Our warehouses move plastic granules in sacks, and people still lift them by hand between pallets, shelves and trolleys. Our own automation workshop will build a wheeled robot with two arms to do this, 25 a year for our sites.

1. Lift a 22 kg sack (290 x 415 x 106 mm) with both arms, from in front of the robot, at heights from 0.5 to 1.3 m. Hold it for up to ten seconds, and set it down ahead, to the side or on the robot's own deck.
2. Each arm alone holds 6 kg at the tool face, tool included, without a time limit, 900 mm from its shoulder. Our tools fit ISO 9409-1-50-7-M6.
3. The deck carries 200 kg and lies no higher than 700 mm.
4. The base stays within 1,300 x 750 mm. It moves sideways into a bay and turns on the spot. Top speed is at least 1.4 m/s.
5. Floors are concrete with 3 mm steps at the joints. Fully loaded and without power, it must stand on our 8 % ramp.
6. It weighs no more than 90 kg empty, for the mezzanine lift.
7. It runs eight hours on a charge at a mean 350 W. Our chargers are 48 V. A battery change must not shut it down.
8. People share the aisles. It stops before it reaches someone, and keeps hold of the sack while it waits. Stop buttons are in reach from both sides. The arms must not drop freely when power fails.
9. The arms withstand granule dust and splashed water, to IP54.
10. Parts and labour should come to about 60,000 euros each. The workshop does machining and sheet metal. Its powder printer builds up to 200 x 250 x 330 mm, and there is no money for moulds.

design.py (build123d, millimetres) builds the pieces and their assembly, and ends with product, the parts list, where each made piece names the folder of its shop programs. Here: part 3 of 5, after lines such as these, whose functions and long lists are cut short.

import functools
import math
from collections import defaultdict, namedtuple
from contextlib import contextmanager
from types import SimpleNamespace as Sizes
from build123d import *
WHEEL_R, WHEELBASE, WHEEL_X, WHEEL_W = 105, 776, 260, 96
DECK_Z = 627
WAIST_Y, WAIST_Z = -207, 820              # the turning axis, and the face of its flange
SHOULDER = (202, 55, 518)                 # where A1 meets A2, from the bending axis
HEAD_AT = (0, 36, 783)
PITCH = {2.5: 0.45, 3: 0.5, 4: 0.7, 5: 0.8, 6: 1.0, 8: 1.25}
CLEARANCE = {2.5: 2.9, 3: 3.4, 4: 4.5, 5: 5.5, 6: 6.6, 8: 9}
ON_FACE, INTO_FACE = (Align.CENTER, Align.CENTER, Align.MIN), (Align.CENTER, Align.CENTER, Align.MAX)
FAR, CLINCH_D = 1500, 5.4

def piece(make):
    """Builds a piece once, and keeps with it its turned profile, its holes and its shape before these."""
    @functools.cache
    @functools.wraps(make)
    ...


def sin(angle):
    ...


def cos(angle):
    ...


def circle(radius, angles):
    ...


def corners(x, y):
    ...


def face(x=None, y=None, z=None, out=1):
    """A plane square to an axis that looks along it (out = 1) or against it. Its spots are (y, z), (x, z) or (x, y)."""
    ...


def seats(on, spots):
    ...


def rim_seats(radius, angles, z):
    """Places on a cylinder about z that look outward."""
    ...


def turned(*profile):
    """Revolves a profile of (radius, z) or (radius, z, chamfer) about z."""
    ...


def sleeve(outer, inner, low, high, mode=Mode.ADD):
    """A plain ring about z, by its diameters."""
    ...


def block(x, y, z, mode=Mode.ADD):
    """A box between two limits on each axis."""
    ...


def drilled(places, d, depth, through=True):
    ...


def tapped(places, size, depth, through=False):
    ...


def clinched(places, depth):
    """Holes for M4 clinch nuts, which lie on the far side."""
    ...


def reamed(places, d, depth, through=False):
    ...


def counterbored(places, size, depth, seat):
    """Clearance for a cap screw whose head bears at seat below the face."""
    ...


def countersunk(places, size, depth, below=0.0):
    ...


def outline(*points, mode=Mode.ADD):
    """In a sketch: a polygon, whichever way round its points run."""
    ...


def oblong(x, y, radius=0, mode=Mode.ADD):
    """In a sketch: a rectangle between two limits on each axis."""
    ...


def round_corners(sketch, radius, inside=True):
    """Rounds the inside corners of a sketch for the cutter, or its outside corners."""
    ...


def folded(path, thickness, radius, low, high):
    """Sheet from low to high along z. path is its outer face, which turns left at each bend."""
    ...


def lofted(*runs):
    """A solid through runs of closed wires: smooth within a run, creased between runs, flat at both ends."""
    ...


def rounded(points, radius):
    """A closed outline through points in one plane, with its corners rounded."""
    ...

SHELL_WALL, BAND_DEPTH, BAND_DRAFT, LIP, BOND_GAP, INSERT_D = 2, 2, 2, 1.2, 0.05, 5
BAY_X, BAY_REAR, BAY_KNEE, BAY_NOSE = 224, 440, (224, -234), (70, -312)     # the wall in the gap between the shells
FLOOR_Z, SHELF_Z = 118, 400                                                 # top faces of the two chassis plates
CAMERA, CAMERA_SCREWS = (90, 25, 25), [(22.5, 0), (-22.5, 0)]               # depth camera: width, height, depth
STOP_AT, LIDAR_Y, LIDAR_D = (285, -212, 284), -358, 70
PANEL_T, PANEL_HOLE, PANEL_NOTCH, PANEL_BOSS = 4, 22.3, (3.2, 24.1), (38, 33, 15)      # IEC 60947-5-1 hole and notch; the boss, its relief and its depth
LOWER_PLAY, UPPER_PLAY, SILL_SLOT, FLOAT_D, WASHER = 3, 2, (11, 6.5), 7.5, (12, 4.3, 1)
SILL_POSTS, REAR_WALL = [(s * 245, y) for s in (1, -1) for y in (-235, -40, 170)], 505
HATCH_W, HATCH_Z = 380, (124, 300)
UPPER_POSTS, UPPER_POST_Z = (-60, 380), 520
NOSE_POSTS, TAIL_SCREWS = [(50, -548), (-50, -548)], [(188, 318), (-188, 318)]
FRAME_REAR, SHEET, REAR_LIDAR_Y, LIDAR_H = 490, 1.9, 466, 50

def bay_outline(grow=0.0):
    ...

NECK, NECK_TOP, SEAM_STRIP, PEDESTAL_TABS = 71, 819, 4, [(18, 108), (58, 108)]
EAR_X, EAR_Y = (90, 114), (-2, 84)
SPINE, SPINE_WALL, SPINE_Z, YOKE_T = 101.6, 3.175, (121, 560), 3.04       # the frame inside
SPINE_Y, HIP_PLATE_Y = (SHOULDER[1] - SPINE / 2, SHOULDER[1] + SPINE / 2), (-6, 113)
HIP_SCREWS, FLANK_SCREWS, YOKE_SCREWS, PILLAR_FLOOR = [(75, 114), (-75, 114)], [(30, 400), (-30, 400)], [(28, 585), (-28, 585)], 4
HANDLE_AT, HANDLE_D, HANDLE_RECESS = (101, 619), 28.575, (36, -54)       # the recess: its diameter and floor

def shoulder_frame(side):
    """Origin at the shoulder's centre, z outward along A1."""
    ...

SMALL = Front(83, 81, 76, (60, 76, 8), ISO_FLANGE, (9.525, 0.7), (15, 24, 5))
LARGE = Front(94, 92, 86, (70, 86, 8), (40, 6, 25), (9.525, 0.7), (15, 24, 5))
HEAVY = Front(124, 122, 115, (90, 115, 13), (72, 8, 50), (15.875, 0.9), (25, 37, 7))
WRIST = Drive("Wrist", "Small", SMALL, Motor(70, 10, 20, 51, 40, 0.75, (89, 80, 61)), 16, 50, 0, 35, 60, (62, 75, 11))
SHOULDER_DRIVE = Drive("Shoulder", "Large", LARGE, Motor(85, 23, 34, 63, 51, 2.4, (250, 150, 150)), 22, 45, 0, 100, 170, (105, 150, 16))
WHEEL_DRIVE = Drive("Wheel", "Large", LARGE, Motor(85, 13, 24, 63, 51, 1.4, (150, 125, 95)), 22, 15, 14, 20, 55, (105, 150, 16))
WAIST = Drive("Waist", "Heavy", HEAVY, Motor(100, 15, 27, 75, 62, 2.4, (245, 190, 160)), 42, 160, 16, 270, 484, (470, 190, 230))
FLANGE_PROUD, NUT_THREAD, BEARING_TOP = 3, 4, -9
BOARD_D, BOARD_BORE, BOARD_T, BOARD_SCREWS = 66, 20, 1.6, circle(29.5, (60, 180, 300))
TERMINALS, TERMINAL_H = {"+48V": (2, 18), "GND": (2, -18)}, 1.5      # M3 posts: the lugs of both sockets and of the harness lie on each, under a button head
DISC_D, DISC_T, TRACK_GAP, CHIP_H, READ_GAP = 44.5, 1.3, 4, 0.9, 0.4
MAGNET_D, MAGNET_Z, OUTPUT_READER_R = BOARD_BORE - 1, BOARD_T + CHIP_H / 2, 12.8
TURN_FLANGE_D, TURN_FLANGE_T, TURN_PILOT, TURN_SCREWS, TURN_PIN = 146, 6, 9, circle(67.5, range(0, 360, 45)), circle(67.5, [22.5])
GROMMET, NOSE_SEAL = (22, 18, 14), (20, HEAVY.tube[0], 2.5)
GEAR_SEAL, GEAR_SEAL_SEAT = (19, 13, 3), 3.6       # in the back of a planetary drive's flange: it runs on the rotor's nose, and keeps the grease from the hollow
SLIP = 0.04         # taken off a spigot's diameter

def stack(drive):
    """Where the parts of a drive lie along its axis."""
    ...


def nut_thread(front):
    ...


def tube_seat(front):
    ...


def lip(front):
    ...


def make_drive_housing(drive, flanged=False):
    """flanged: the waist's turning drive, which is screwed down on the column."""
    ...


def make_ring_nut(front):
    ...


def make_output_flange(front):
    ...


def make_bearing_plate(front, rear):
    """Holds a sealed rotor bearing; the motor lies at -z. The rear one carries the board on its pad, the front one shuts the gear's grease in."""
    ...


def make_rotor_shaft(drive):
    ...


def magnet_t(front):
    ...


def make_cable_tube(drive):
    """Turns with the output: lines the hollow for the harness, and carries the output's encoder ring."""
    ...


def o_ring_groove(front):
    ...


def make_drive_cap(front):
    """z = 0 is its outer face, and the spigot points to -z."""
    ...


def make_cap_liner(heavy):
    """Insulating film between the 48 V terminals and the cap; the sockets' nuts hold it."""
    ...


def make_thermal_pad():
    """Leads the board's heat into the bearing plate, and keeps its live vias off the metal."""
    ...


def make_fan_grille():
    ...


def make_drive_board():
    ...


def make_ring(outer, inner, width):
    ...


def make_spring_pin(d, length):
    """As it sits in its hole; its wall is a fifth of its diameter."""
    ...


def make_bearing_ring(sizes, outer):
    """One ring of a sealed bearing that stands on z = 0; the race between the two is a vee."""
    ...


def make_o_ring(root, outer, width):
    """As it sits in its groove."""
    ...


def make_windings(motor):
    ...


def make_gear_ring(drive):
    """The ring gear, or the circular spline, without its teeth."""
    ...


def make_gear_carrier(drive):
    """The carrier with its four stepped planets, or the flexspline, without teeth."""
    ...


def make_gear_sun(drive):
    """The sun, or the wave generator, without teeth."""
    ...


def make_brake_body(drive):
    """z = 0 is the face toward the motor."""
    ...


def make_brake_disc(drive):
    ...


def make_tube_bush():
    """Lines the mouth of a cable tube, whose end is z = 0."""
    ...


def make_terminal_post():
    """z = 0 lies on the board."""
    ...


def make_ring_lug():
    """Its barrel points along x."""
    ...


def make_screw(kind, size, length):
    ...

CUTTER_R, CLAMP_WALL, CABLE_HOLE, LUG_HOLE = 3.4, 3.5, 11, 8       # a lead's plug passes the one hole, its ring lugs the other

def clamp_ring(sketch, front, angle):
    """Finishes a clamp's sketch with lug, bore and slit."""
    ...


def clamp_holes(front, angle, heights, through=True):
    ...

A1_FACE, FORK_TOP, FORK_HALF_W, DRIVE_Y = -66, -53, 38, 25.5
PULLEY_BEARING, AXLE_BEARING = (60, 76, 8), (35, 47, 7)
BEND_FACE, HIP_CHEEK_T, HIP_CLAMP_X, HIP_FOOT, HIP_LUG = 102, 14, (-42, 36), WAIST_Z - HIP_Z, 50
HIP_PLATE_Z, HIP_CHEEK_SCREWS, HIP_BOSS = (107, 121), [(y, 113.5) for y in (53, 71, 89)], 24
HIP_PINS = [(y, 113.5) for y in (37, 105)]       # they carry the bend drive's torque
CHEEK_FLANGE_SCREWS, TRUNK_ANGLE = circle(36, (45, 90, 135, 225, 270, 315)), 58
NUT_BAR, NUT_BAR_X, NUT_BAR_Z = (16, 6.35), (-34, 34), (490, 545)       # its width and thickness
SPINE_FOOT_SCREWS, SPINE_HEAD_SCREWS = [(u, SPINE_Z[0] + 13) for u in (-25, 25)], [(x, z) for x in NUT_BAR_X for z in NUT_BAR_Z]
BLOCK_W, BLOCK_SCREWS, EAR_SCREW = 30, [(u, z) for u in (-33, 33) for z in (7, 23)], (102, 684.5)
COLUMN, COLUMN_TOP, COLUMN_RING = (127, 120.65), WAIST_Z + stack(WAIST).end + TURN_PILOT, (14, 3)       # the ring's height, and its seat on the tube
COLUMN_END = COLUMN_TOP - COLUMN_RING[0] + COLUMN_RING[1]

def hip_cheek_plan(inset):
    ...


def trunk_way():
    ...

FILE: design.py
@piece
def make_hip_cheek(side):
    """In the frame of ACROSS, from the inner face. The left one is driven, the right one runs on the trunnion."""
    inner = face(z=0, out=-side)
    with BuildPart() as cheek:
        with BuildSketch() as plan:
            hip_cheek_plan(0)
            round_corners(plan, 10)
        extrude(amount=side * HIP_CHEEK_T)
        with BuildSketch() as pocket:
            hip_cheek_plan(4)
            round_corners(pocket, 6, False)
            Circle(47 if side > 0 else 28, mode=Mode.SUBTRACT)
            if side > 0:
                with Locations(Rot(0, 0, TRUNK_ANGLE)):
                    SlotCenterPoint((30, 0), (60, 0), 13)
        extrude(amount=side * 10.5, mode=Mode.SUBTRACT)
        if side > 0:
            with BuildSketch():
                Circle((HEAVY.flange[2] - SLIP) / 2)
                with Locations(Rot(0, 0, TRUNK_ANGLE)):
                    SlotCenterPoint((30, 0), (60, 0), 13, mode=Mode.SUBTRACT)
            extrude(amount=-4)
            countersunk([trunk_way() * seat for seat in seats(face(z=HIP_CHEEK_T), CHEEK_FLANGE_SCREWS)], 8, HIP_CHEEK_T)
            reamed([trunk_way() * seat for seat in seats(inner, [(36, 0)])], 6, 7)
            reamed(seats(face(z=HIP_CHEEK_T), HIP_PINS), 8, HIP_CHEEK_T, True)
        else:
            sleeve(AXLE_BEARING[1], 0, -AXLE_BEARING[2] - 1.2, 0, Mode.SUBTRACT)
            sleeve(AXLE_BEARING[1] - 5, 0, -10.5, 0, Mode.SUBTRACT)
        counterbored(seats(face(z=side * HIP_CHEEK_T, out=side), HIP_CHEEK_SCREWS), 8, HIP_CHEEK_T, 4)
    return cheek.part


def spine_foot_seats(half):
    y = SHOULDER[1]
    return [*(s for way in (1, -1) for s in seats(face(x=way * half, out=way), [(y + u, z) for u, z in SPINE_FOOT_SCREWS])),
            *(s for way in (1, -1) for s in seats(face(y=y + way * half, out=way), SPINE_FOOT_SCREWS))]


@piece
def make_hip_plate():
    (front, rear), (low, top), half = HIP_PLATE_Y, HIP_PLATE_Z, SPINE / 2 - SPINE_WALL - 0.1
    with BuildPart() as plate:
        with BuildSketch(Plane.XY.offset(low)):
            outline((86, front), (BEND_FACE, 29), (BEND_FACE, rear), (-BEND_FACE, rear), (-BEND_FACE, 29), (-86, front))
        extrude(amount=top - low)
        with BuildSketch(Plane.XY.offset(top)):
            with Locations((0, SHOULDER[1])):
                RectangleRounded(2 * half, 2 * half, 6)
        extrude(amount=HIP_BOSS)
        with BuildSketch(Plane.XY.offset(low)):
            with Locations((0, SHOULDER[1])):
                RectangleRounded(2 * half - 16, 2 * half - 16, 8)
        extrude(amount=60, mode=Mode.SUBTRACT)
        with BuildSketch(Plane.XY.offset(low)):
            for way in (1, -1):
                oblong((way * 52, way * 78), (12, 96), 6)
        extrude(amount=10, mode=Mode.SUBTRACT)
        tapped(spine_foot_seats(half), 6, 8, True)
        for way in (1, -1):
            tapped(seats(face(x=way * BEND_FACE, out=way), HIP_CHEEK_SCREWS), 8, 17)
            tapped(seats(face(y=HIP_PLATE_Y[way > 0], out=way), HIP_SCREWS), 4, 9)
        reamed(seats(face(x=BEND_FACE), HIP_PINS), 8, 11)
    return plate.part


@piece
def make_spine():
    with BuildPart() as spine:
        with BuildSketch(Plane.XY.offset(SPINE_Z[0])):
            with Locations((0, SHOULDER[1])):
                Rectangle(SPINE, SPINE)
                Rectangle(SPINE - 2 * SPINE_WALL, SPINE - 2 * SPINE_WALL, mode=Mode.SUBTRACT)
        extrude(amount=SPINE_Z[1] - SPINE_Z[0])
        drilled(spine_foot_seats(SPINE / 2), CLEARANCE[6], SPINE_WALL)
        for way in (1, -1):
            wall = face(y=SPINE_Y[way > 0], out=way)
            drilled(seats(wall, SPINE_HEAD_SCREWS), CLEARANCE[6], SPINE_WALL)
            tapped(seats(wall, FLANK_SCREWS), 4, SPINE_WALL, True)
            drilled(seats(wall, [(0, z) for z in (200, 272, 344)]), 20, SPINE_WALL)
        tapped(seats(face(y=SPINE_Y[0], out=-1), shifted(unit_feet(USB_HUB), USB_HUB.at)), 4, SPINE_WALL, True)
    return spine.part


@piece
def make_nut_bar():
    """Flat, with y up. Inside the spine it takes two screws of a yoke plate at their full torque."""
    width, thickness = NUT_BAR
    with BuildPart() as bar:
        with BuildSketch():
            oblong((-width / 2, width / 2), (NUT_BAR_Z[0] - width / 2, SPINE_Z[1]), 3)
        extrude(amount=thickness)
        tapped(seats(face(z=thickness), [(0, z) for z in NUT_BAR_Z]), 6, thickness, True)
    return bar.part


@piece
def make_clamp_block():
    """Holds a large drive between two plates: at the shoulders, and at the wheels."""
    with BuildPart() as clamp:
        with BuildSketch() as ring:
            Circle(LARGE.land / 2 + CLAMP_WALL)
            oblong((-39, 39), (-SPINE / 2, SPINE / 2))
            clamp_ring(ring, LARGE, 0)
        extrude(amount=BLOCK_W)
        for way in (1, -1):
            tapped(seats(face(y=way * SPINE / 2, out=way), BLOCK_SCREWS), 5, 10)
        clamp_holes(LARGE, 0, [8, 22])
    return clamp.part

def block_at(side):
    """The A1 clamp block, with its lug up and outward."""
    return shoulder_frame(side) * Rot(0, 0, 90 + 90 * side) * Pos(0, 0, A1_FACE + stack(SHOULDER_DRIVE).land - BLOCK_W)


def block_spots(side):
    return [(p.X, p.Z) for p in ((block_at(side) * Pos(u, 0, z)).position for u, z in BLOCK_SCREWS)]


@piece
def make_yoke_plate():
    """Flat, with y up."""
    left = [(48, 475), (48, 525), (156, 628), (156, 652), (122, 692), (95, 692), (88, 674)]
    with BuildPart() as plate:
        with BuildSketch() as plan:
            outline(*left, *((-x, y) for x, y in left[::-1]))
            fillet(plan.vertices(), 5)
            oblong((-44, 44), (604, 660), 12, Mode.SUBTRACT)
        extrude(amount=YOKE_T)
        top = face(z=YOKE_T)
        drilled(seats(top, SPINE_HEAD_SCREWS), CLEARANCE[6], YOKE_T)
        drilled(seats(top, block_spots(1) + block_spots(-1)), CLEARANCE[5], YOKE_T)
        drilled(seats(top, [(s * EAR_SCREW[0], EAR_SCREW[1]) for s in (1, -1)]), CLEARANCE[4], YOKE_T)
        tapped(seats(top, YOKE_SCREWS), 4, YOKE_T, True)
    return plate.part


# ---------------------------------------------------------------- handles
HANDLE_WALL, HANDLE_LEAN, HANDLE_SPAN, HANDLE_LEG, HANDLE_BEND, HANDLE_R = 1.6, 40, 122, 14, 150, 55
POST_H, POST_FLANGE, HANDLE_PLUG = HANDLE_SPAN - SPINE / 2 - YOKE_T, 4, 14
HANDLE_RUN, HANDLE_PINS, PIN_SLOT = 45, [(8.8, 0), (-8.8, 0)], (4.05, 4.5)       # two pins in each foot slide into a slot across the post
HANDLE_CROWN = (HANDLE_SPAN + HANDLE_LEG + HANDLE_R * sin(HANDLE_BEND) + HANDLE_RUN * cos(HANDLE_BEND)) / sin(HANDLE_BEND)
HANDLE_BENDS = ((HANDLE_BEND, HANDLE_R, HANDLE_RUN), (360 - 2 * HANDLE_BEND, HANDLE_CROWN, HANDLE_RUN), (HANDLE_BEND, HANDLE_R, HANDLE_LEG))


@piece
def make_handle():
    """Its feet lie on the y axis and point at each other; the bow rises along z."""
    with BuildPart() as handle:
        with BuildLine(Plane.YZ) as path:
            edge = Line((HANDLE_SPAN, 0), (HANDLE_SPAN + HANDLE_LEG, 0))
            for angle, radius, run in HANDLE_BENDS:
                edge = JernArc(edge @ 1, edge % 1, radius, angle)
                edge = Line(edge @ 1, edge @ 1 + (edge % 1) * run)
        with BuildSketch(Plane.XZ.offset(-HANDLE_SPAN)):
            Circle(HANDLE_D / 2)
            Circle(HANDLE_D / 2 - HANDLE_WALL, mode=Mode.SUBTRACT)
        sweep(path=path.line)
        for way in (1, -1):     # the screw and its key pass here
            drilled(seats(face(y=way * (HANDLE_SPAN + 75), out=way), [(0, 0)]), 11, 62, False)
    return handle.part


@piece
def make_handle_post():
    with BuildPart() as post:
        turned((40, 0), (40, POST_FLANGE, 0.5), (14, POST_FLANGE), (14, POST_H, 0.5), (0, POST_H), (0, POST_H - 16), (11, POST_H - 16), (11, 0))
        block((-20, 20), (-PIN_SLOT[0] / 2, PIN_SLOT[0] / 2), (POST_H - PIN_SLOT[1], POST_H), Mode.SUBTRACT)
        drilled(seats(face(z=POST_FLANGE), [(u, z - BLOCK_W / 2) for u, z in BLOCK_SCREWS]), CLEARANCE[5], POST_FLANGE)
        tapped(seats(face(z=POST_H), [(0, 0)]), 6, 16, True)
    return post.part


@piece
def make_handle_plug():
    r = HANDLE_D / 2 - HANDLE_WALL - 0.05
    with BuildPart() as plug:
        turned((r, 0, 0.3), (r, HANDLE_PLUG, 0.8), (CLEARANCE[6] / 2, HANDLE_PLUG), (CLEARANCE[6] / 2, 0))
        reamed(seats(face(z=0, out=-1), HANDLE_PINS), 4, 7)
    return plug.part


# ---------------------------------------------------------------- head, from its tilt axis
HEAD_HALF, FACE_Y, HEAD_BEARING = 88, -81, (20, 32, 7)
HEAD_ROWS = [(FACE_Y, 42, 51), (-62, 48, 57), (-10, 50, 59), (28, 38, 46), (50, 14, 18)]       # y, half height at the sides and in the middle
FACE_CAMERA_Z, DISPLAY, DISPLAY_Z, BROW_Z = 19, (140, 34, 4), -15, 36
HEAD_MODULE, LED_STRIP, LED_LEAD = (50, 22, 8), (2.5, 5.5, 1.5), (0, -47)       # the strip's two insets and its thickness
SERVO_X, SERVO_Y, SERVO_HALF, SERVO_SCREWS = (38, 76), (-30, 10), 10, [(48, -10), (66, -10)]
SPLINE, SERVO_SHAFT = (25, 5.9, 5.4), (68.5, 94)       # the servo's standard 25-tooth spline, over its tips and roots; the shaft's ends
HORN_X, HORN_D, HORN_T, HORN_BOSS, HORN_HOLES = 100, 34, 3, 11.5, circle(12, (45, 135, 225, 315))       # the hub on that spline, screwed to the left ear
EAR_TOP, EAR_PANE = 833, [(14, 765), (14, 819), (50, 819), (68, 803), (70, 765), (60, 753), (24, 753)]


def face_outline(inset, y=0.0, row=HEAD_ROWS[0]):
    half, side, middle = HEAD_HALF - inset, row[1] - inset, row[2] - inset
    edges = [Edge.make_three_point_arc((half * s, y, side * s), (0, y, middle * s), (-half * s, y, side * s)) for s in (1, -1)]
    edges += [Edge.make_line((half * s, y, -side), (half * s, y, side)) for s in (1, -1)]
    plan = Face(Wire(edges))
    return plan.fillet_2d(max(9 - inset, 2.5), plan.vertices()).outer_wire()


def face_plate(inset, y, thickness):
    return Solid.extrude(Face(face_outline(inset, y)), (0, thickness, 0))


def led_groove(play):
    outer, inner, depth = LED_STRIP
    return face_plate(outer - play, FACE_Y + 4, depth) - face_plate(inner + play, FACE_Y + 4, depth)


@piece
def make_led_strip():
    with BuildPart() as strip:
        add(led_groove(0))
    return strip.part


@piece
def make_head_shell():
    with BuildPart() as head:
        add(lofted([face_outline(0, row[0], row) for row in HEAD_ROWS]))
        add(lofted([face_outline(2.4, row[0] + shift, row) for row, shift in zip(HEAD_ROWS, (7, 0, 0, 0, -2.4))]), mode=Mode.SUBTRACT)
        add([face_plate(1.8, FACE_Y - 1, 5), face_plate(10, FACE_Y, 12), led_groove(0.15)], mode=Mode.SUBTRACT)
        drilled(seats(face(y=FACE_Y + 4, out=-1), [LED_LEAD]), 2.2, 4)
        for way in (1, -1):
            with Locations(*seats(face(x=way * HEAD_HALF, out=way), [(0, 0)])):
                Cylinder(19.5, 9, align=INTO_FACE)
                Cylinder(HEAD_BEARING[1] / 2 + 0.05, HEAD_BEARING[2], align=INTO_FACE, mode=Mode.SUBTRACT)
                Cylinder(14.5, 9, align=INTO_FACE, mode=Mode.SUBTRACT)
        with Locations(*seats(face(z=-SERVO_HALF, out=-1), SERVO_SCREWS)):
            Cylinder(5.5, 43, align=ON_FACE)
        counterbored(seats(face(z=-SERVO_HALF - 55, out=-1), SERVO_SCREWS), 3, 55, 51)
    return head.part


@piece
def make_face_window():
    """Flat, with y up."""
    with BuildPart() as window:
        add(Rot(-90, 0, 0) * face_plate(6.2, -3, 3))
        with BuildSketch():
            with Locations((0, FACE_CAMERA_Z)):
                SlotOverall(84, 19)
            with Locations((52, FACE_CAMERA_Z), (-52, FACE_CAMERA_Z)):
                Circle(4)
            oblong((-HEAD_HALF, HEAD_HALF), (BROW_Z - 0.2, 60))
        extrude(amount=3, mode=Mode.SUBTRACT)
    return window.part


@piece
def make_face_light():
    """A frame with a lens-shaped brow, lit from behind."""
    with BuildPart() as ring:
        add(Rot(-90, 0, 0) * face_plate(6, -3, 3))
        block((-HEAD_HALF, HEAD_HALF), (BROW_Z, 60), (0, 3), Mode.SUBTRACT)
        opening = ring.part
        add(Rot(-90, 0, 0) * face_plate(2, -3, 3), mode=Mode.REPLACE)
        add(opening, mode=Mode.SUBTRACT)
    return ring.part


def ear_pane(grow):
    add(Face(rounded([(y, z, 0) for y, z in EAR_PANE], 8).offset_2d(grow)))


@piece
def make_ear(side):
    """In the torso's frame. Its stub carries the head; the left one takes the servo's hub, the right one the cable."""
    (inner, outer), (front, rear) = (side * x for x in EAR_X), EAR_Y
    with BuildPart() as ear:
        with BuildSketch(Plane.YZ.offset(inner)) as plan:
            outline((front, 694), (rear, 694), (rear, 803), (rear - 28, EAR_TOP), (front + 6, EAR_TOP), (front, EAR_TOP - 8))
            fillet([v for v in plan.vertices() if v.Y > 800], 9)
        extrude(amount=outer - inner)
        chamfer([e for e in ear.edges().group_by(Axis.X)[-(side > 0)] if e.center().Z > 700], 7)
        block((inner, side * (EAR_X[1] - 3)), SPINE_Y, (677, 695))
        with BuildSketch(Plane.YZ.offset(outer)):
            ear_pane(0.2)
        extrude(amount=-side * 2, mode=Mode.SUBTRACT)
        with BuildSketch(Plane.YZ.offset(outer)):
            ear_pane(-3)
        extrude(amount=-side * 20, mode=Mode.SUBTRACT)
        with Locations(*seats(face(x=inner, out=-side), [HEAD_AT[1:]])):
            Cylinder(12, 1.9, align=ON_FACE)
            Cylinder(HEAD_BEARING[0] / 2 - 0.05, 10, align=ON_FACE)
        if side > 0:
            with Locations(*seats(face(x=HORN_X), [HEAD_AT[1:]])):
                Cylinder(HORN_D / 2 + 0.5, HORN_X - inner - 1, align=INTO_FACE)
            drilled(seats(face(x=HORN_X), shifted(HORN_HOLES, HEAD_AT[1:])), INSERT_D - 0.04, 8.5, False)
        drilled(seats(face(x=inner - side * 10, out=-side), [HEAD_AT[1:]]), 12, 21)
        drilled(seats(face(z=677, out=-1), [(side * 101, 42)]), 12, 85)
        for way in (1, -1):
            drilled(seats(face(y=SPINE_Y[way > 0], out=way), [(side * EAR_SCREW[0], EAR_SCREW[1])]), INSERT_D - 0.04, 10, False)
    return ear.part


@piece
def make_ear_pane():
    with BuildPart() as pane:
        with BuildSketch():
            ear_pane(-0.01)
        extrude(amount=2)
    return pane.part


@piece
def make_servo_case():
    with BuildPart() as case:
        block(SERVO_X, SERVO_Y, (-SERVO_HALF, SERVO_HALF))
        fillet(case.edges().filter_by(Axis.X), 2)
        drilled(seats(face(x=SERVO_X[1]), [(0, 0)]), 6.05, 8, False)
        tapped(seats(face(z=-SERVO_HALF, out=-1), SERVO_SCREWS), 3, 5)
    return case.part


def spline_plan(tight=0.0, mode=Mode.ADD):
    teeth, tips, roots = SPLINE
    outline(*(circle(((tips, roots)[k % 2] - tight) / 2, [180 * k / teeth])[0] for k in range(2 * teeth)), mode=mode)


@piece
def make_servo_shaft():
    """z is the head's x."""
    start, end = SERVO_SHAFT
    with BuildPart() as shaft:
        sleeve(6, 0, start, SERVO_X[1] + 2)
        with BuildSketch(Plane.XY.offset(start)):
            spline_plan()
        extrude(amount=end - start)
    return shaft.part


@piece
def make_servo_hub():
    """z is the head's x."""
    with BuildPart() as hub:
        sleeve(HORN_D, 0, HORN_X, HORN_X + HORN_T)
        sleeve(HORN_BOSS, 0, SERVO_X[1] + 6, HORN_X)
        with BuildSketch():
            spline_plan(0.02)
        extrude(amount=HORN_X + HORN_T, mode=Mode.SUBTRACT)
        drilled(seats(face(z=HORN_X + HORN_T), HORN_HOLES), CLEARANCE[4], HORN_T)
    return hub.part


@piece
def make_camera():
    """z = 0 is its face."""
    width, height, depth = CAMERA
    with BuildPart() as camera:
        with BuildSketch():
            SlotOverall(width, height)
        extrude(amount=-depth)
        drilled(seats(face(z=0), [(x, 0) for x in (-32, -12, 17, 32)]), 9, 0.8, False)
        tapped(seats(face(z=-depth, out=-1), CAMERA_SCREWS), 3, 4)
    return camera.part


# ---------------------------------------------------------------- chassis: a welded frame of 5052 sheet
THICK, DECK_T = 3.04, 3.42
FRAME_X, FRONT_BULKHEAD, MID_BULKHEAD, TRAY_Z = 200, -240, 112, 180
AXLE_SHIM = 0.76       # on each side of a wheel's clamp block; picked from 0.3 to 1.21 to suit the channel as welded and coated
AXLE_Y, AXLE_HALF_W, AXLE_Z, PIVOT_Z, PIVOT_GAP, ROCK = WHEELBASE / 2, SPINE / 2 + AXLE_SHIM + THICK, (50, 156), 95, 3.8, 3
PIVOT_WALL, PIVOT_SHOULDER = AXLE_HALF_W + PIVOT_GAP, 120
HUB_FACE = 250
WHEEL_BLOCK_X = HUB_FACE + stack(WHEEL_DRIVE).land - BLOCK_W
INSIDE, UNDER_SHELF, UNDER_DECK = FRAME_X - SHEET, SHELF_Z - SHEET, DECK_Z - DECK_T
DECK_SEAM, DECK_SCREWS = -88, [(s * 208, y) for s in (1, -1) for y in (-60, 100, 260, 405)]
PACK, PACK_X, PACK_SCREW_Z, HATCH_SCREWS = (170, 370, 100), 96, 290, [(0, 200), (0, 266)]
LIDAR_SCREWS, FLOOR_LIDAR_Y = corners(20, 20), -48       # a third scanner hangs under the floor, and watches both flanks between the wheels
# Units on the shelf: place, size, and the number of their fins
Unit = namedtuple("Unit", "at size fins")
UNITS = {"Computer": Unit((105, 340), (112, 112, 62), 12), "Network switch": Unit((-115, 370), (100, 70, 28), 0), "Safety relay": Unit((-115, 275), (100, 45, 90), 0),
         "Converter 24 V": Unit((120, 215), (100, 62, 28), 7), "Converter 12 V": Unit((-120, 195), (100, 62, 28), 7), "Braking resistor": Unit((125, 130), (100, 36, 20), 4),
         "Fuse block": Unit((-72, 122), (56, 50, 30), 0), "Precharge unit": Unit((-80, -45), (56, 30, 26), 3), "Buffer module": Unit((154, 20), (56, 90, 36), 0)}
USB_HUB = Unit((0, 236), (70, 44, 20), 0)       # on the spine's front
CONTACTORS, CONTACTOR_D = [(-150, y) for y in (15, 95)], 40
POWER_BOARD, POWER_BOARD_AT, POWER_BOARD_SCREWS, STANDOFF = (150, 90), (40, 10), corners(69, 39), 10
POWER_INLETS, INLET_H = {"+48V": (-62, 3), "GND": (-62, 17)}, 10       # M4 screw terminals
POWER_OUTLETS = {"right arm": (-44, -34), "waist": (-20, -34), "left arm": (4, -34), "front wheels": (28, -34), "rear wheels": (52, -34),
                 "resistor": (52, 34), "bus": (10, 36), "stop": (-2, 37), "logic": (-42, 22)}
BUFFER, BUFFER_X, BAY_WALL_Y = (8, 112, 11.9), 190, BAY_REAR - 12
# Two rubber springs of 450 N/mm let the rear axle follow the floor, and still take the roll of a load held to one side
SPRING, SPRING_X, SPRING_PRELOAD = (22, 90, 22), 132, 0.45
SPRING_PLATE, WELD_GAP = (36, 7.94), 0.1       # width and thickness of the pad over each spring and of the seat under it, which take 3.2 kN at the stop
SPRING_Z = TRAY_Z - SHEET - SPRING_PLATE[1] - SPRING[2]
PACK_GUIDE, PACK_PLAY, DECK_RIB, DECK_RIBS = (340, 25), 0.5, (388, 35), (20, 180, 330)
BAY_FAN = (0, 560), 80, corners(35.75, 35.75)
SHELF_HOLES = [(0, 165), (0, 270), (-175, -100), (175, -100), (-10, 85)]


def unit_feet(unit):
    return [(s * (unit.size[0] / 2 + 6), 0) for s in (1, -1)]


def shifted(spots, at):
    return [(at[0] + x, at[1] + y) for x, y in spots]


def windows(*areas):
    for x, y in areas:
        oblong(x, y, 16, Mode.SUBTRACT)


def sill_slots(spots):
    with Locations(*spots):
        SlotOverall(*SILL_SLOT, rotation=90, mode=Mode.SUBTRACT)


@piece
def make_floor():
    with BuildPart() as floor:
        with BuildSketch() as plan:
            oblong((-FRAME_X - 6, FRAME_X + 6), (-AXLE_Y + AXLE_HALF_W + 70, AXLE_Y - PIVOT_WALL - THICK - 64))
            oblong((-INSIDE + 1, INSIDE - 1), (-AXLE_Y + AXLE_HALF_W, AXLE_Y - PIVOT_WALL - THICK))
            for x, y in SILL_POSTS:
                oblong((0, x + math.copysign(9, x)), (y - 14, y + 14))
            round_corners(plan, 3)
            windows(*(((s * 15, s * 165), y) for s in (1, -1) for y in ((-205, -60), (-35, 85), (145, 295))))
            with Locations((0, FLOOR_LIDAR_Y)):
                Circle(LIDAR_D / 2 + 2)
            sill_slots(SILL_POSTS)
        extrude(amount=SHEET)
        drilled(seats(face(z=SHEET), shifted(LIDAR_SCREWS, (0, FLOOR_LIDAR_Y))), CLEARANCE[3], SHEET)
        drilled(seats(face(z=SHEET), [(0, FLOOR_LIDAR_Y - 8)]), 12, SHEET)
    return floor.part


@piece
def make_nose_stay():
    """Carries the shell's nose from the front axle."""
    (x, y), root = NOSE_POSTS[0], -AXLE_Y - AXLE_HALF_W
    with BuildPart() as stay:
        with BuildSketch():
            oblong((-x - 12, x + 12), (y - 9, root))
            windows(((14 - x, x - 14), (y + 14, root - 18)))
            sill_slots(NOSE_POSTS)
        extrude(amount=SHEET)
    return stay.part


@piece
def make_pack_guide():
    """Flat: x runs to the rear, y up. Two steer each pack onto its socket."""
    length, height = PACK_GUIDE
    with BuildPart() as guide:
        with BuildSketch():
            outline((0, 0), (length, 0), (length, 6), (length - 30, height), (0, height))
        extrude(amount=SHEET)
    return guide.part


@piece
def make_deck_rib():
    """Flat, with y up; the deck lies on y = 0."""
    half, depth = DECK_RIB[0] / 2, DECK_RIB[1]
    with BuildPart() as rib:
        with BuildSketch():
            outline((half, 0), (half, -10), (half - 90, -depth), (90 - half, -depth), (-half, -10), (-half, 0))
        extrude(amount=THICK)
    return rib.part


@piece
def make_spring_seat():
    """Spans the rear axle between its walls."""
    with BuildPart() as seat:
        Box(SPRING_PLATE[0], 2 * (AXLE_HALF_W - THICK - WELD_GAP), SPRING_PLATE[1], align=ON_FACE)
    return seat.part


@piece
def make_spring_pad():
    """Spans from one pivot wall to the other, under the tray."""
    with BuildPart() as pad:
        Box(SPRING_PLATE[0], 2 * (PIVOT_WALL - WELD_GAP), SPRING_PLATE[1], align=ON_FACE)
    return pad.part


@piece
def make_axle_shim():
    """Flat: x runs up, y along the axle. It is held by the end that stands above the clamp block."""
    with BuildPart() as shim:
        with BuildSketch():
            oblong((-39, AXLE_Z[1] - WHEEL_R), (0, BLOCK_W), 3)
        extrude(amount=AXLE_SHIM)
        drilled(seats(face(z=AXLE_SHIM), BLOCK_SCREWS), CLEARANCE[5], AXLE_SHIM)
    return shim.part


@piece
def make_side_wall():
    """Flat: x runs to the rear, y up."""
    front, rear = (-AXLE_Y - AXLE_HALF_W, -AXLE_Y + AXLE_HALF_W), (AXLE_Y - PIVOT_WALL, AXLE_Y + PIVOT_WALL)
    with BuildPart() as wall:
        with BuildSketch() as plan:
            outline((front[0] - 14, FLOOR_Z), (front[0], FLOOR_Z), (front[0], TRAY_Z - 12), (front[1], TRAY_Z - 12), (front[1], FLOOR_Z), (rear[0], FLOOR_Z), (rear[0], TRAY_Z - 10),
                    (rear[1], TRAY_Z - 10), (rear[1], FLOOR_Z), (FRAME_REAR, FLOOR_Z), (FRAME_REAR, UNDER_SHELF), (-280, UNDER_SHELF), (front[0] - 14, 200))
            windows(((-215, -75), (150, 365)), ((-45, 88), (150, 365)), ((140, 295), (205, 365)), ((325, 462), (215, 365)), ((-345, -268), (195, 285)))
        extrude(amount=SHEET)
    return wall.part


@piece
def make_bulkhead(sockets):
    with BuildPart() as bulkhead:
        with BuildSketch():
            oblong((-INSIDE, INSIDE), (FLOOR_Z, UNDER_SHELF))
            windows(*(((s * 14, s * 170), (275 if sockets else 150, 368)) for s in (1, -1)))
        extrude(amount=SHEET)
        if sockets:
            spots = [(s * PACK_X, TRAY_Z + 50) for s in (1, -1)]
            drilled(seats(face(z=SHEET), spots), 24, SHEET)
            clinched(seats(face(z=0, out=-1), [(x + u, z) for x, z in spots for u in (-28, 28)]), SHEET)
    return bulkhead.part


@piece
def make_pivot_wall(hole):
    with BuildPart() as wall:
        with BuildSketch():
            left = [(INSIDE, TRAY_Z - SHEET), (INSIDE, AXLE_Z[1]), (145, AXLE_Z[1]), (145, FLOOR_Z - SHEET), (40, PIVOT_Z - 26)]
            outline(*left, *((-x, y) for x, y in left[::-1]))
        extrude(amount=THICK)
        reamed(seats(face(z=THICK), [(0, PIVOT_Z)]), hole, THICK, True)
    return wall.part


@piece
def make_battery_tray():
    with BuildPart() as tray:
        with BuildSketch():
            oblong((-INSIDE, INSIDE), (MID_BULKHEAD + SHEET, FRAME_REAR))
            windows(*(((s * 36, s * x), y) for s in (1, -1) for x, y in ((156, (140, 305)), (96, (355, 420)))))
        extrude(amount=SHEET)
        drilled(seats(face(z=SHEET), [(0, AXLE_Y)]), 15, SHEET)
    return tray.part


def pack_spots():
    return [(s * PACK_X + u, PACK_SCREW_Z) for s in (1, -1) for u in (-60, 60)]


@piece
def make_rear_plate():
    with BuildPart() as plate:
        with BuildSketch():
            oblong((-FRAME_X - 5, FRAME_X + 5), (FLOOR_Z + 22, UNDER_SHELF), 4)
            for s in (1, -1):
                oblong((s * (PACK_X - PACK[0] / 2 - 1), s * (PACK_X + PACK[0] / 2 + 1)), (TRAY_Z - 0.5, TRAY_Z + PACK[2] + 1), 1, Mode.SUBTRACT)
                windows(((s * 14, s * 175), (312, 378)))
        extrude(amount=SHEET)
        clinched(seats(face(z=SHEET), pack_spots() + HATCH_SCREWS + TAIL_SCREWS), SHEET)
    return plate.part


def contactor_feet():
    return [(s * 26, 0) for s in (1, -1)]


@piece
def make_shelf():
    with BuildPart() as shelf:
        with BuildSketch() as plan:
            outline(*bay_outline())
            oblong((-26, 26), (LIDAR_Y - 24, FRAME_REAR + SHEET))
            round_corners(plan, 3)
            windows(*(((s * 88, s * 185), (-218, -135)) for s in (1, -1)))
        extrude(amount=SHEET)
        top = face(z=SHEET)
        drilled(seats(top, [(0, WAIST_Y)]), 90, SHEET)
        drilled(seats(top, SHELF_HOLES), 30, SHEET)
        drilled(seats(top, [(0, LIDAR_Y + 8), (0, REAR_LIDAR_Y - 8)]), 12, SHEET)
        drilled(seats(top, shifted(LIDAR_SCREWS, (0, LIDAR_Y)) + shifted(LIDAR_SCREWS, (0, REAR_LIDAR_Y))), CLEARANCE[3], SHEET)
        clinched(seats(top, [p for u in UNITS.values() for p in shifted(unit_feet(u), u.at)] + [p for at in CONTACTORS for p in shifted(contactor_feet(), at)]), SHEET)
        drilled(seats(top, shifted(POWER_BOARD_SCREWS, POWER_BOARD_AT)), 4.2, SHEET)
    return shelf.part


BAY_MIDDLE = (BAY_KNEE[1] + BAY_REAR) / 2
BAY_HALF = BAY_REAR - BAY_MIDDLE - 1


@piece
def make_bay_side(side):
    """x across, y up, z along the robot."""
    with BuildPart() as wall:
        folded([(BAY_X, SHELF_Z), (BAY_X, UNDER_DECK), (BAY_X - 28, UNDER_DECK)], SHEET, 2.5, -BAY_HALF, BAY_HALF)
        along = lambda y: -side * (y - BAY_MIDDLE)
        drilled(seats(face(x=BAY_X), [(535, along(y)) for y in (-160, 35, 160, 285)]), 112, SHEET)
        drilled(seats(face(x=BAY_X), [(UPPER_POST_Z, along(y)) for y in UPPER_POSTS]), FLOAT_D, SHEET)
        clinched(seats(face(y=UNDER_DECK), [(x, along(y)) for x, y in DECK_SCREWS if x > 0]), SHEET)
    return wall.part


@piece
def make_bay_front():
    knee = Vector(*BAY_KNEE) + (Vector(*BAY_NOSE) - Vector(*BAY_KNEE)).normalized() * 1.5
    with BuildPart() as wall:
        folded([(-knee.X, knee.Y), (-BAY_NOSE[0], BAY_NOSE[1]), BAY_NOSE, (knee.X, knee.Y)], SHEET, 2.5, SHELF_Z, UNDER_DECK)
        drilled(seats(face(y=BAY_NOSE[1], out=-1), [(0, 550)]), 96, SHEET)
    return wall.part


@piece
def make_bay_rear():
    """Flat, with y up."""
    at, size, spots = BAY_FAN
    with BuildPart() as wall:
        with BuildSketch():
            oblong((SHEET - BAY_X, BAY_X - SHEET), (SHELF_Z, UNDER_DECK - 5.5))
            windows(*(((s * 62, s * 195), (480, 590)) for s in (1, -1)))
        extrude(amount=SHEET)
        drilled(seats(face(z=SHEET), [at]), size - 6, SHEET)
        clinched(seats(face(z=SHEET), shifted(spots, at)), SHEET)
    return wall.part


def pedestal_spots():
    return [(s * x, WAIST_Y + y) for s in (1, -1) for x, y in PEDESTAL_TABS]


@piece
def make_deck(front):
    with BuildPart() as deck:
        with BuildSketch():
            outline(*bay_outline())
            oblong((-300, 300), (DECK_SEAM - 0.25, 600) if front else (-600, DECK_SEAM + 0.25), mode=Mode.SUBTRACT)
        extrude(amount=DECK_T)
        top = face(z=DECK_T)
        if front:
            drilled(seats(top, [(0, WAIST_Y)]), COLUMN[0] + 0.4, DECK_T)
            tapped(seats(top, pedestal_spots()), 4, DECK_T, True)
        else:
            countersunk(seats(top, DECK_SCREWS), 4, DECK_T)
    return deck.part


@piece
def make_column():
    with BuildPart() as column:
        sleeve(*COLUMN, SHELF_Z, COLUMN_END)
        drilled(rim_seats(COLUMN[0] / 2, [90], SHELF_Z + 43), 25, 6)
    return column.part


@piece
def make_column_ring():
    """Welded on the column; the turning drive's flange is screwed to its face, z = 0."""
    (height, seat), tube, pilot = COLUMN_RING, COLUMN[0] / 2 + 0.15, HEAVY.land / 2 + 0.1
    with BuildPart() as ring:
        turned((TURN_FLANGE_D / 2, 0, 0.5), (TURN_FLANGE_D / 2, -height, 0.5), (tube, -height, 0.3), (tube, seat - height), (pilot, seat - height), (pilot, 0, 0.5))
        tapped(seats(face(z=0), TURN_SCREWS), 5, height, True)
        reamed(seats(face(z=0), TURN_PIN), 5, 7)
    return ring.part


def wheel_block_spots():
    return [(WHEEL_R + u, s * (WHEEL_BLOCK_X + z)) for s in (1, -1) for u, z in BLOCK_SCREWS]


@piece
def make_axle():
    """x along the robot, y up, z across it. The front one is welded in, the rear one rocks."""
    with BuildPart() as axle:
        folded([(-AXLE_HALF_W, AXLE_Z[1]), (-AXLE_HALF_W, AXLE_Z[0]), (AXLE_HALF_W, AXLE_Z[0]), (AXLE_HALF_W, AXLE_Z[1])], THICK, 4, -FRAME_X, FRAME_X)
        for way in (1, -1):
            wall = face(x=way * AXLE_HALF_W, out=way)
            drilled(seats(wall, wheel_block_spots()), CLEARANCE[5], THICK)
            drilled(seats(wall, [(PIVOT_Z, 0)]), 26.3, THICK)
            drilled(seats(wall, [(WHEEL_R, z) for z in (-95, 95)]), 62, THICK)
        drilled(seats(face(y=AXLE_Z[0], out=-1), [(0, z) for z in (-90, 0, 90)]), 56, THICK)
    return axle.part


@piece
def make_pivot_tube():
    with BuildPart() as tube:
        turned((13, -AXLE_HALF_W, 0.5), (13, AXLE_HALF_W, 0.5), (10, AXLE_HALF_W, 0.3), (10, AXLE_HALF_W - 17), (9.5, AXLE_HALF_W - 17.5), (9.5, 17.5 - AXLE_HALF_W),
               (10, 17 - AXLE_HALF_W), (10, -AXLE_HALF_W, 0.3))
    return tube.part


@piece
def make_pivot_bush():
    with BuildPart() as bush:
        turned((12, 0), (12, PIVOT_GAP - 0.2), (8.03, PIVOT_GAP - 0.2, 0.3), (8.03, -14), (10.015, -14, 0.4), (10.015, 0))
    return bush.part


@piece
def make_pivot_screw():
    """A shoulder screw; z = 0 is the shoulder's end."""
    length = PIVOT_SHOULDER
    with BuildPart() as screw:
        turned((0, -20), (6, -20), (6, 0), (7.99, 0), (7.99, length), (12, length), (12, length + 11, 0.8), (0, length + 11))
        with BuildSketch(Plane.XY.offset(length + 11)):
            RegularPolygon(4, 6, major_radius=False)
        extrude(amount=-7, mode=Mode.SUBTRACT)
    return screw.part


@piece
def make_nut(size, across, height):
    with BuildPart() as nut:
        with BuildSketch():
            RegularPolygon(across / 2, 6, major_radius=False)
            Circle(size / 2, mode=Mode.SUBTRACT)
        extrude(amount=height)
    return nut.part


@piece
def make_slab(width, length, height):
    with BuildPart() as slab:
        Box(width, length, height, align=ON_FACE)
    return slab.part


HATCH_Y = REAR_WALL + 0.5


@piece
def make_hatch():
    """z = 0 lies just clear of the shell; y is up."""
    reach = HATCH_Y - FRAME_REAR - SHEET
    with BuildPart() as hatch:
        with BuildSketch():
            oblong((-HATCH_W / 2 - 6, HATCH_W / 2 + 6), (HATCH_Z[0] - 6, HATCH_Z[1] + 6), 8)
        extrude(amount=2.4)
        with Locations(*seats(face(z=0), HATCH_SCREWS)):
            Cylinder(7, reach, align=INTO_FACE)
        drilled(seats(face(z=2.4), HATCH_SCREWS), CLEARANCE[4], reach + 2.4)
    return hatch.part


# ---------------------------------------------------------------- mecanum wheels: z runs outward from the wheel's middle
ROLLERS, ROLLER_AT, ROLLER_HALF, ROLLER_PIN, PLATE_R, HUB_R = 8, 83, 48, 8, 100, 50
WHEEL_SCREWS, WHEEL_WEB = circle(20, (45, 90, 135, 225, 270, 315)), HUB_FACE - WHEEL_X
# Six fingers of the hub cap snap into a groove in the hub: their width, wall and length, the barb, and the groove's limits from the wheel's face
CAP_FINGERS, CAP_FINGER, CAP_BARB, CAP_GROOVE, CAP_PLAY = 6, (12, 1.6, 18), 0.7, (-19, -14), 0.3


def roller_places(hand):
    return [Rot(0, 0, 360 / ROLLERS * k) * Pos(ROLLER_AT, 0, 0) * Rot(-45 * hand, 0, 0) for k in range(ROLLERS)]


@piece
def make_wheel_body(hand):
    half, plate = WHEEL_W / 2, WHEEL_W / 2 - 7
    with BuildPart() as body:
        turned((PLATE_R, half, 1), (PLATE_R, plate), (HUB_R + 3, plate), (HUB_R + 3, -plate), (PLATE_R, -plate), (PLATE_R, -half, 1), (HUB_R, -half), (HUB_R, WHEEL_WEB),
               (12.48, WHEEL_WEB), (12.48, WHEEL_WEB - 4, 0.5), (0, WHEEL_WEB - 4), (0, WHEEL_WEB + 7), (HUB_R, WHEEL_WEB + 7), (HUB_R, half))
        sleeve(2 * (HUB_R + CAP_BARB + 0.5), 0, half + CAP_GROOVE[0], half + CAP_GROOVE[1], Mode.SUBTRACT)
        with Locations(*roller_places(hand)):
            Cylinder(8, 120)
            Cylinder(18.5, 2 * ROLLER_HALF + 1, mode=Mode.SUBTRACT)
            Cylinder(ROLLER_PIN / 2, 140, mode=Mode.SUBTRACT)
            with Locations((0, 0, 75), (0, 0, -75)):
                Cylinder(8.5, 30, mode=Mode.SUBTRACT)
        drilled(seats(face(z=WHEEL_WEB + 7), WHEEL_SCREWS), CLEARANCE[6], 7)
        drilled(seats(face(z=WHEEL_WEB + 7), [(20, 0)]), 6.05, 7)
    return body.part


def roller_profile(angle):
    """Radius and distance from the middle at which a roller lies on the wheel's circle."""
    slope = math.tan(math.radians(angle))
    return math.sqrt(slope ** 2 / 2 + 1) * (WHEEL_R * cos(angle) - ROLLER_AT), (ROLLER_AT * slope + WHEEL_R * sin(angle)) * sin(45)


@piece
def make_roller():
    end, hole = roller_profile(20.5)[0], ROLLER_PIN / 2 + 0.03
    with BuildPart() as roller:
        with BuildSketch(Plane.XZ):
            with BuildLine():
                ThreePointArc((end, -ROLLER_HALF), roller_profile(0), (end, ROLLER_HALF))
                Polyline((end, ROLLER_HALF), (hole, ROLLER_HALF), (hole, -ROLLER_HALF), (end, -ROLLER_HALF))
            make_face()
        revolve(axis=Axis.Z)
    return roller.part


@piece
def make_roller_bolt():
    with BuildPart() as bolt:
        Cylinder(ROLLER_PIN / 2, 136)
        for z in (60, -66):
            with BuildSketch(Plane.XY.offset(z)):
                RegularPolygon(5.5, 6, major_radius=False)
            extrude(amount=6)
    return bolt.part


@piece
def make_hub_cap():
    (width, wall, length), r, catch = CAP_FINGER, HUB_R - CAP_PLAY, CAP_GROOVE[1] + CAP_PLAY
    barb = [(r - 0.5, -length), (HUB_R + CAP_BARB, catch - 1.6), (HUB_R + CAP_BARB, catch - CAP_BARB - CAP_PLAY), (r, catch)]
    with BuildPart() as cap:
        turned((57, 0), (57, 3), (48, 13), (0, 13), (0, 11), (47, 11), (r - wall, 0), (r - wall, -length), *barb, (r, 0))
        with BuildSketch(Plane.XY.offset(-length)):
            Circle(HUB_R + 2)
            with PolarLocations(HUB_R, CAP_FINGERS):
                Rectangle(12, width, mode=Mode.SUBTRACT)
        extrude(amount=length / 2, mode=Mode.SUBTRACT)
        with PolarLocations(HUB_R, CAP_FINGERS), Locations((0, width / 2 + 0.75, 0), (0, -width / 2 - 0.75, 0)):
            Box(8, 1.5, length, align=INTO_FACE, mode=Mode.SUBTRACT)
    return cap.part


# ---------------------------------------------------------------- bought electrics, and the power board
BUTTON_THREAD, BUTTON_KEY = 12, 1.5       # for panels of 1.5 to 6


@piece
def make_unit(unit):
    width, length, height = unit.size
    with BuildPart() as box:
        Box(width, length, height, align=ON_FACE)
        Box(width + 24, min(length, 30), 2, align=ON_FACE)
        if unit.fins:
            with Locations((0, 0, height)), GridLocations(1, length / unit.fins, 1, unit.fins - 1):
                Box(width, length / unit.fins / 2, height / 3, align=INTO_FACE, mode=Mode.SUBTRACT)
        drilled(seats(face(z=2), unit_feet(unit)), CLEARANCE[4], 2)
    return box.part


@piece
def make_contactor():
    with BuildPart() as contactor:
        sleeve(CONTACTOR_D, 0, 0, 50)
        with BuildSketch():
            SlotOverall(64, 14)
        extrude(amount=2)
        with Locations((0, 10, 50), (0, -10, 50)):
            Cylinder(3, 9, align=ON_FACE)
        drilled(seats(face(z=2), contactor_feet()), CLEARANCE[4], 2)
    return contactor.part


@piece
def make_pack():
    """x across, y up, z to the rear; z = 0 lies on the rear plate."""
    width, length, height = PACK
    with BuildPart() as pack:
        block((-width / 2, width / 2), (0, height), (-length, 0))
        fillet(pack.edges().filter_by(Axis.Z), 5)
        block((-width / 2, width / 2), (-8, height + 17), (0, 2))
        with BuildSketch(Plane.XY.offset(2)):
            oblong((-48, 48), (38, 68), 10)
        extrude(amount=-28, mode=Mode.SUBTRACT)
        drilled(seats(face(z=2), [(u, PACK_SCREW_Z - TRAY_Z) for u in (-60, 60)]), CLEARANCE[4], 2)
        drilled(seats(face(z=-length, out=-1), [(0, 50)]), 22.4, 10, False)
    return pack.part


@piece
def make_pack_socket():
    with BuildPart() as socket:
        Box(68, 28, 2, align=ON_FACE)
        turned((11, -8), (11, 16, 3), (0, 16), (0, -8))
        drilled(seats(face(z=2), [(28, 0), (-28, 0)]), CLEARANCE[4], 2)
    return socket.part


@piece
def make_lidar(window):
    with BuildPart() as lidar:
        if window:
            turned((LIDAR_D / 2 - 1, 26), (LIDAR_D / 2 - 1, LIDAR_H, 2), (0, LIDAR_H), (0, 26))
        else:
            turned((LIDAR_D / 2, 0, 1), (LIDAR_D / 2, 26, 1), (0, 26), (0, 0))
            tapped(seats(face(z=0, out=-1), LIDAR_SCREWS), 3, 6)
    return lidar.part

@piece
def make_button_body(collar, height, depth):
    """A 22 mm panel switch: z = 0 lies on the panel."""
    with BuildPart() as body:
        turned((collar / 2, 0), (collar / 2, height, 1), (7, height), (7, -6), (0, -6), (0, -depth), (10.5, -depth), (10.5, -BUTTON_THREAD), (11, -BUTTON_THREAD), (11, 0))
        block((10, PANEL_NOTCH[1] - PANEL_HOLE / 2 - 0.2), (-1.5, 1.5), (-BUTTON_KEY, 0))
    return body.part


@piece
def make_button_head(d, low, high):
    with BuildPart() as head:
        turned((6.95, -1), (6.95, low), (d / 2, low), (d / 2, high, min(3, (high - low) / 3)), (0, high), (0, -1))
    return head.part


@piece
def make_power_board():
    with BuildPart() as board:
        with BuildSketch():
            RectangleRounded(*POWER_BOARD, 3)
        extrude(amount=BOARD_T)
        drilled(seats(face(z=BOARD_T), POWER_BOARD_SCREWS), 3.2, BOARD_T)
    return board.part


@piece
def make_insert():
    with BuildPart() as insert:
        sleeve(INSERT_D, 4, -8, 0)
    return insert.part


@piece
def make_clinch_nut():
    with BuildPart() as nut:
        turned((3.95, 2), (3.95, 0), (CLINCH_D / 2, 0), (CLINCH_D / 2, -0.9), (2, -0.9), (2, 2))
    return nut.part


# ---------------------------------------------------------------- parts list and bill of assembly
ALU, ALU_HARD, ALU_SHEET, STEEL = "aluminium 6061-T6", "aluminium 7075-T6", "aluminium 5052-H32", "mild steel S235"
BLACK, PALE, DARK = "#1b1c1e anodised aluminium", "#b4b4b4 paint", "#2c2c2e paint"
PIECES, MAKERS, PLACES = {}, {}, defaultdict(list)
BODIES, JOINS, JOINTS, COUPLES, DRIVES, CABLES = defaultdict(list), [], [], [], [], []
steps = [[]]
UP, DOWN, FLIP, TRAVEL = (0, 0, 1), (0, 0, -1), Rot(180, 0, 0), 150
SCREW_KINDS = {"ISO4762": "Cap", "ISO10642": "Countersunk", "ISO7380": "Button"}


def made(name, material, finish, make, *sizes, **more):
    PIECES[name] = {"folder": name.lower().replace(" ", "_"), "material": material, "finish": finish, **more}
    MAKERS[name] = functools.partial(make, *sizes)


def bought(name, sold_as, material, finish, grams, make, *sizes, **more):
    PIECES[name] = {"bought": sold_as, "material": material, "finish": finish, "grams": grams, **more}
    MAKERS[name] = functools.partial(make, *sizes)


def thread(male, d, pitch, start, end):
    return [{"male": male, "d": d, "pitch": pitch, "from": [0, 0, start], "to": [0, 0, end]}]


def ball_bearing(name, sold_as, sizes, grams):
    for ring, outer in (("outer", True), ("inner", False)):
        bought(f"{name} {ring} ring", sold_as, "bearing steel", "bright steel", round(grams * (0.55 if outer else 0.45), 1), make_bearing_ring, sizes, outer)


def listed(v):
    return [round(c, 4) for c in v]


class Site:
    """A frame on one body, in which pieces are placed in their order of assembly."""

    def __init__(self, frame, body):
        self.frame, self.body = frame, body

    def __mul__(self, place):
        return Site(self.frame * place, self.body)

    def point(self, *p):
        return listed((self.frame * Pos(*p)).position)

    def way(self, *v):
        return listed((self.frame * Pos(*v)).position - self.frame.position)

    def place(self, name, at=Location()):
        PLACES[name].append(self.frame * at)
        BODIES[self.body].append(f"{name}-{len(PLACES[name])}")
        return BODIES[self.body][-1]

    def step(self, copies, come=UP, travel=TRAVEL):
        """come: the way that they come from, a list of moves outward from their place, or how they are laid in place."""
        if isinstance(come, str):
            way = {"in_place": come}
        else:
            way = {"path": [self.way(*move) for move in come]} if isinstance(come, list) else {"from": self.way(*Vector(come).normalized()), "travel": travel}
        steps[-1].append({"put": list(copies), **way})

    def put(self, name, at=Location(), come=UP, travel=TRAVEL, **joins):
        """One copy in a step of its own; glue = other, press = other and so on name its joins."""
        copy = self.place(name, at)
        self.step([copy], come, travel)
        for how, others in joins.items():
            for other in [others] if isinstance(others, str) else others:
                join(copy, other, how)
        return copy

    def screws(self, size, length, places, seat=0.0, kind="ISO4762", before=None):
        """before: for screws in a tight place, gives the moves by which each gets to its hole."""
        name = f"{SCREW_KINDS[kind]} screw M{size}x{length}"
        PIECES[name], MAKERS[name] = {"bought": f"{kind} M{size}x{length}", "finish": "blackened steel"}, functools.partial(make_screw, kind, size, length)
        ways = defaultdict(list)
        for at in places:
            if before:
                self.put(name, at * Pos(0, 0, -seat), [tuple(Plane(at).z_dir * (length + 3)), *before(at.position)])
                continue
            ways[tuple(listed(Plane(at).z_dir))].append(self.place(name, at * Pos(0, 0, -seat)))
        for way, copies in ways.items():
            self.step(copies, way, length + 3)

    def sunk_screws(self, size, length, places):
        return self.screws(size, length, places, kind="ISO10642")

    def washer_screws(self, length, places, before=None):
        """M4 screws on large washers, for slots and wide holes."""
        for at in places:
            way = tuple(Plane(at).z_dir * 5)
            self.put("Large washer", at, [way, *before(at.position)] if before else way, 10)
        self.screws(4, length, places, -WASHER[2], before=before)

    def pins(self, size, length, places, into):
        """Dowels that stand half out of the face."""
        name = f"Dowel {size}x{length}"
        PIECES[name], MAKERS[name] = {"bought": f"ISO2338 {size}x{length}"}, functools.partial(make_ring, size, 0, length)
        for at in places:
            (self * at).put(name, Pos(0, 0, -length / 2), travel=length, press=into)

    def spring_pins(self, size, length, places, into):
        """They stand half out of the face, and give to the pitch error from a spigot or another pin."""
        name, grams = f"Spring pin {size}x{length}", round(0.0038 * size * size * length, 1)
        bought(name, f"slotted spring pin ISO 8752 {size} x {length}", "spring steel", "blackened steel", grams, make_spring_pin, size, length)
        for at in places:
            (self * at).put(name, Pos(0, 0, -length / 2), travel=length, press=into)

    def drive_pins(self, size, length, places, into, below=0.0):
        """Dowels that are driven in through both pieces once these are screwed together and reamed."""
        name = f"Dowel {size}x{length}"
        PIECES[name], MAKERS[name] = {"bought": f"ISO2338 {size}x{length}"}, functools.partial(make_ring, size, 0, length)
        for at in places:
            (self * at).put(name, Pos(0, 0, -length - below), travel=length + below + 3, press=into)

    def inserts(self, places, into):
        for at in places:
            (self * at).put("Threaded insert", travel=10, press=into)

    def hinge(self, name, on, axis=UP, **more):
        JOINTS.append({"name": name, "type": "hinge", "on": on.body, "moves": self.body, "at": self.point(0, 0, 0), "axis": self.way(*axis), **more})

    @contextmanager
    def group(self, name, come=UP, travel=TRAVEL):
        """What is put inside is built aside, and then comes in as one."""
        steps.append([])
        yield
        inside = steps.pop()
        steps[-1].append({"group": name, "steps": inside})
        self.step([f"@{name}"], come, travel)


def join(a, b, how):
    JOINS.append([a, b, how])


def fit_bearing(name, outer, inner, come=UP):
    """Both rings of a bearing in one step: outer and inner are sites at its lower face."""
    rings = [outer.place(f"{name} outer ring"), inner.place(f"{name} inner ring")]
    outer.step(rings, come)
    return rings


def copies(name):
    shape = MAKERS[name]()
    threads = [{"male": False, "d": b.d, "pitch": PITCH[b.d], "from": listed(b.at), "to": listed(b.at + b.along * b.depth)} for b in shape.features.bores if b.kind == "tap"]
    if threads and "bought" in PIECES[name]:
        PIECES[name]["threads"] = PIECES[name].get("threads", []) + threads
    return [Compound.cast(shape.wrapped.Moved(place.wrapped)) for place in PLACES[name]]


for drive in (WRIST, SHOULDER_DRIVE, WHEEL_DRIVE, WAIST):
    name, family, f, m = drive[:4]
    nut = nut_thread(f), 1, -FLANGE_PROUD, -FLANGE_PROUD - NUT_THREAD
    made(f"{name} drive housing", ALU, BLACK, make_drive_housing, drive, threads=thread(False, *nut))
    made(f"{name} rotor shaft", ALU_HARD, "aluminium" if drive is WAIST else "#66665f anodised aluminium", make_rotor_shaft, drive)
    if drive is not WHEEL_DRIVE:
        made(f"{name} cable tube", ALU, "aluminium", make_cable_tube, drive)
    made(f"{family} ring nut", ALU, BLACK, make_ring_nut, f, threads=thread(True, *nut))
    made(f"{family} output flange", ALU_HARD, BLACK, make_output_flange, f)
    made(f"{family} bearing plate", ALU, "aluminium", make_bearing_plate, f, True)
    made(f"{family} front plate", ALU, "aluminium", make_bearing_plate, f, False)
    made(f"{family} drive cap", ALU, BLACK, make_drive_cap, f)
    ball_bearing(f"{family} output bearing", "crossed roller bearing {} x {} x {}, sealed".format(*f.bearing), f.bearing, {"Small": 90, "Large": 105, "Heavy": 400}[family])
    bought(f"{family} output seal", f"shaft seal {lip(f)} x {lip(f) + 7} x 4, low friction", "rubber NBR", "black rubber", 3, make_ring, lip(f) + 7, lip(f), 4)
    bought(f"{family} cap O-ring", f"O-ring {f.bore - 3} x 1.5", "rubber NBR", "black rubber", 0.6, make_o_ring, o_ring_groove(f), f.bore / 2 + 0.2, 1.6)
    motor = f"frameless torque motor {m.d} x {m.stack}, bore {m.bore}, {m.torque} N m, 48 V"
    bought(f"{name} motor stator", motor, "laminated silicon steel", "steel", m.grams[0], make_ring, m.d, m.gap + 4, m.stack)
    bought(f"{name} motor windings", motor, "copper, potted", "copper", m.grams[1], make_windings, m)
    bought(f"{name} motor rotor", motor, "steel ring with neodymium magnets", "nickel", m.grams[2], make_ring, m.gap - 1.2, m.bore, m.stack)
    gear = f"compound planetary reducer set {f.bore}, {drive.ratio} to 1, {drive.rated} N m" if drive is not WAIST else f"strain wave reducer set, size 32, {drive.ratio} to 1, high torque, 281 N m mean"
    parts = ("ring gear", "planet carrier", "sun gear") if drive is not WAIST else ("circular spline", "flexspline", "wave generator")
    for part, grams, make in zip(parts, drive.gear_grams, (make_gear_ring, make_gear_carrier, make_gear_sun)):
        bought(f"{name} {part}", gear, "alloy steel", "grey steel", grams, make, drive)
    if drive.brake:
        # The wheels' brakes hold 324 kg on an 8 % slope at any heading. They close once the drives have ramped down; the wiring note gives the speeds that keep it from tipping
        brake = f"hollow spring-applied brake {4.5 if drive is WAIST else 0.8} N m, 48 V 11.5 W, {f.bore} x {drive.brake}"
        bought(f"{name} brake body", brake, "steel", "zinc steel", 420 if drive is WAIST else 230, make_brake_body, drive)
        bought(f"{name} brake disc", brake, "steel with linings", "black linings", 45 if drive is WAIST else 25, make_brake_disc, drive)
for f, size, grams in ((SMALL, "6802", 7), (HEAVY, "6805", 22)):
    ball_bearing(f"Bearing {size}", "deep groove ball bearing {}-2RS, {} x {} x {}".format(size, *f.journal), f.journal, grams)
    d, tube = f.journal[0], tube_seat(f)
    bought(f"Rotor encoder ring {d}", f"nonius encoder disc {DISC_D} x {d - 1.5} x {DISC_T}, 32 and 31 pole pairs, for iC-MU200", "steel and bonded ferrite", "dark grey", 9 if f is SMALL else 7,
           make_ring, DISC_D, d - 1.46, DISC_T)
    bought(f"Output encoder ring {tube:g}", f"encoder ring magnet {MAGNET_D} x {tube:g} x {magnet_t(f)}, two poles across its diameter, N42SH", "neodymium", "nickel", 3, make_ring, MAGNET_D, tube, magnet_t(f))
made("Turn drive housing", ALU, BLACK, make_drive_housing, WAIST, True, threads=PIECES["Waist drive housing"]["threads"])
bought("Rotor seal", "lip seal {1} x {0} x {2}, low friction".format(*NOSE_SEAL), "rubber FKM", "black rubber", 0.6, make_ring, *NOSE_SEAL)
bought("Gear seal", "lip seal {1} x {0} x {2}, low friction".format(*GEAR_SEAL), "rubber FKM", "black rubber", 0.8, make_ring, *GEAR_SEAL)
bought("Terminal post", "surface-mount terminal post M3 x 1.5, through thread, tinned", "steel", "tin", 0.3, make_terminal_post, threads=thread(False, 3, PITCH[3], TERMINAL_H, -1.4))
bought("Ring lug", "crimp ring lug M3, bare, 1.5 mm2", "copper", "tin", 0.5, make_ring_lug)
for name, heavy in (("Cap liner", False), ("Heavy cap liner", True)):
    made(name, "PET", "white plastic", make_cap_liner, heavy)
bought("Tube bush", "push-in cable bush 7 for an 8.1 bore", "PA6", "white plastic", 0.2, make_tube_bush)
made("Drive board", "FR4", "green", make_drive_board)
made("Thermal pad", "silicone", "grey rubber", make_thermal_pad)
made("Fan grille", "PA12", "#3a3a3c plastic", make_fan_grille)
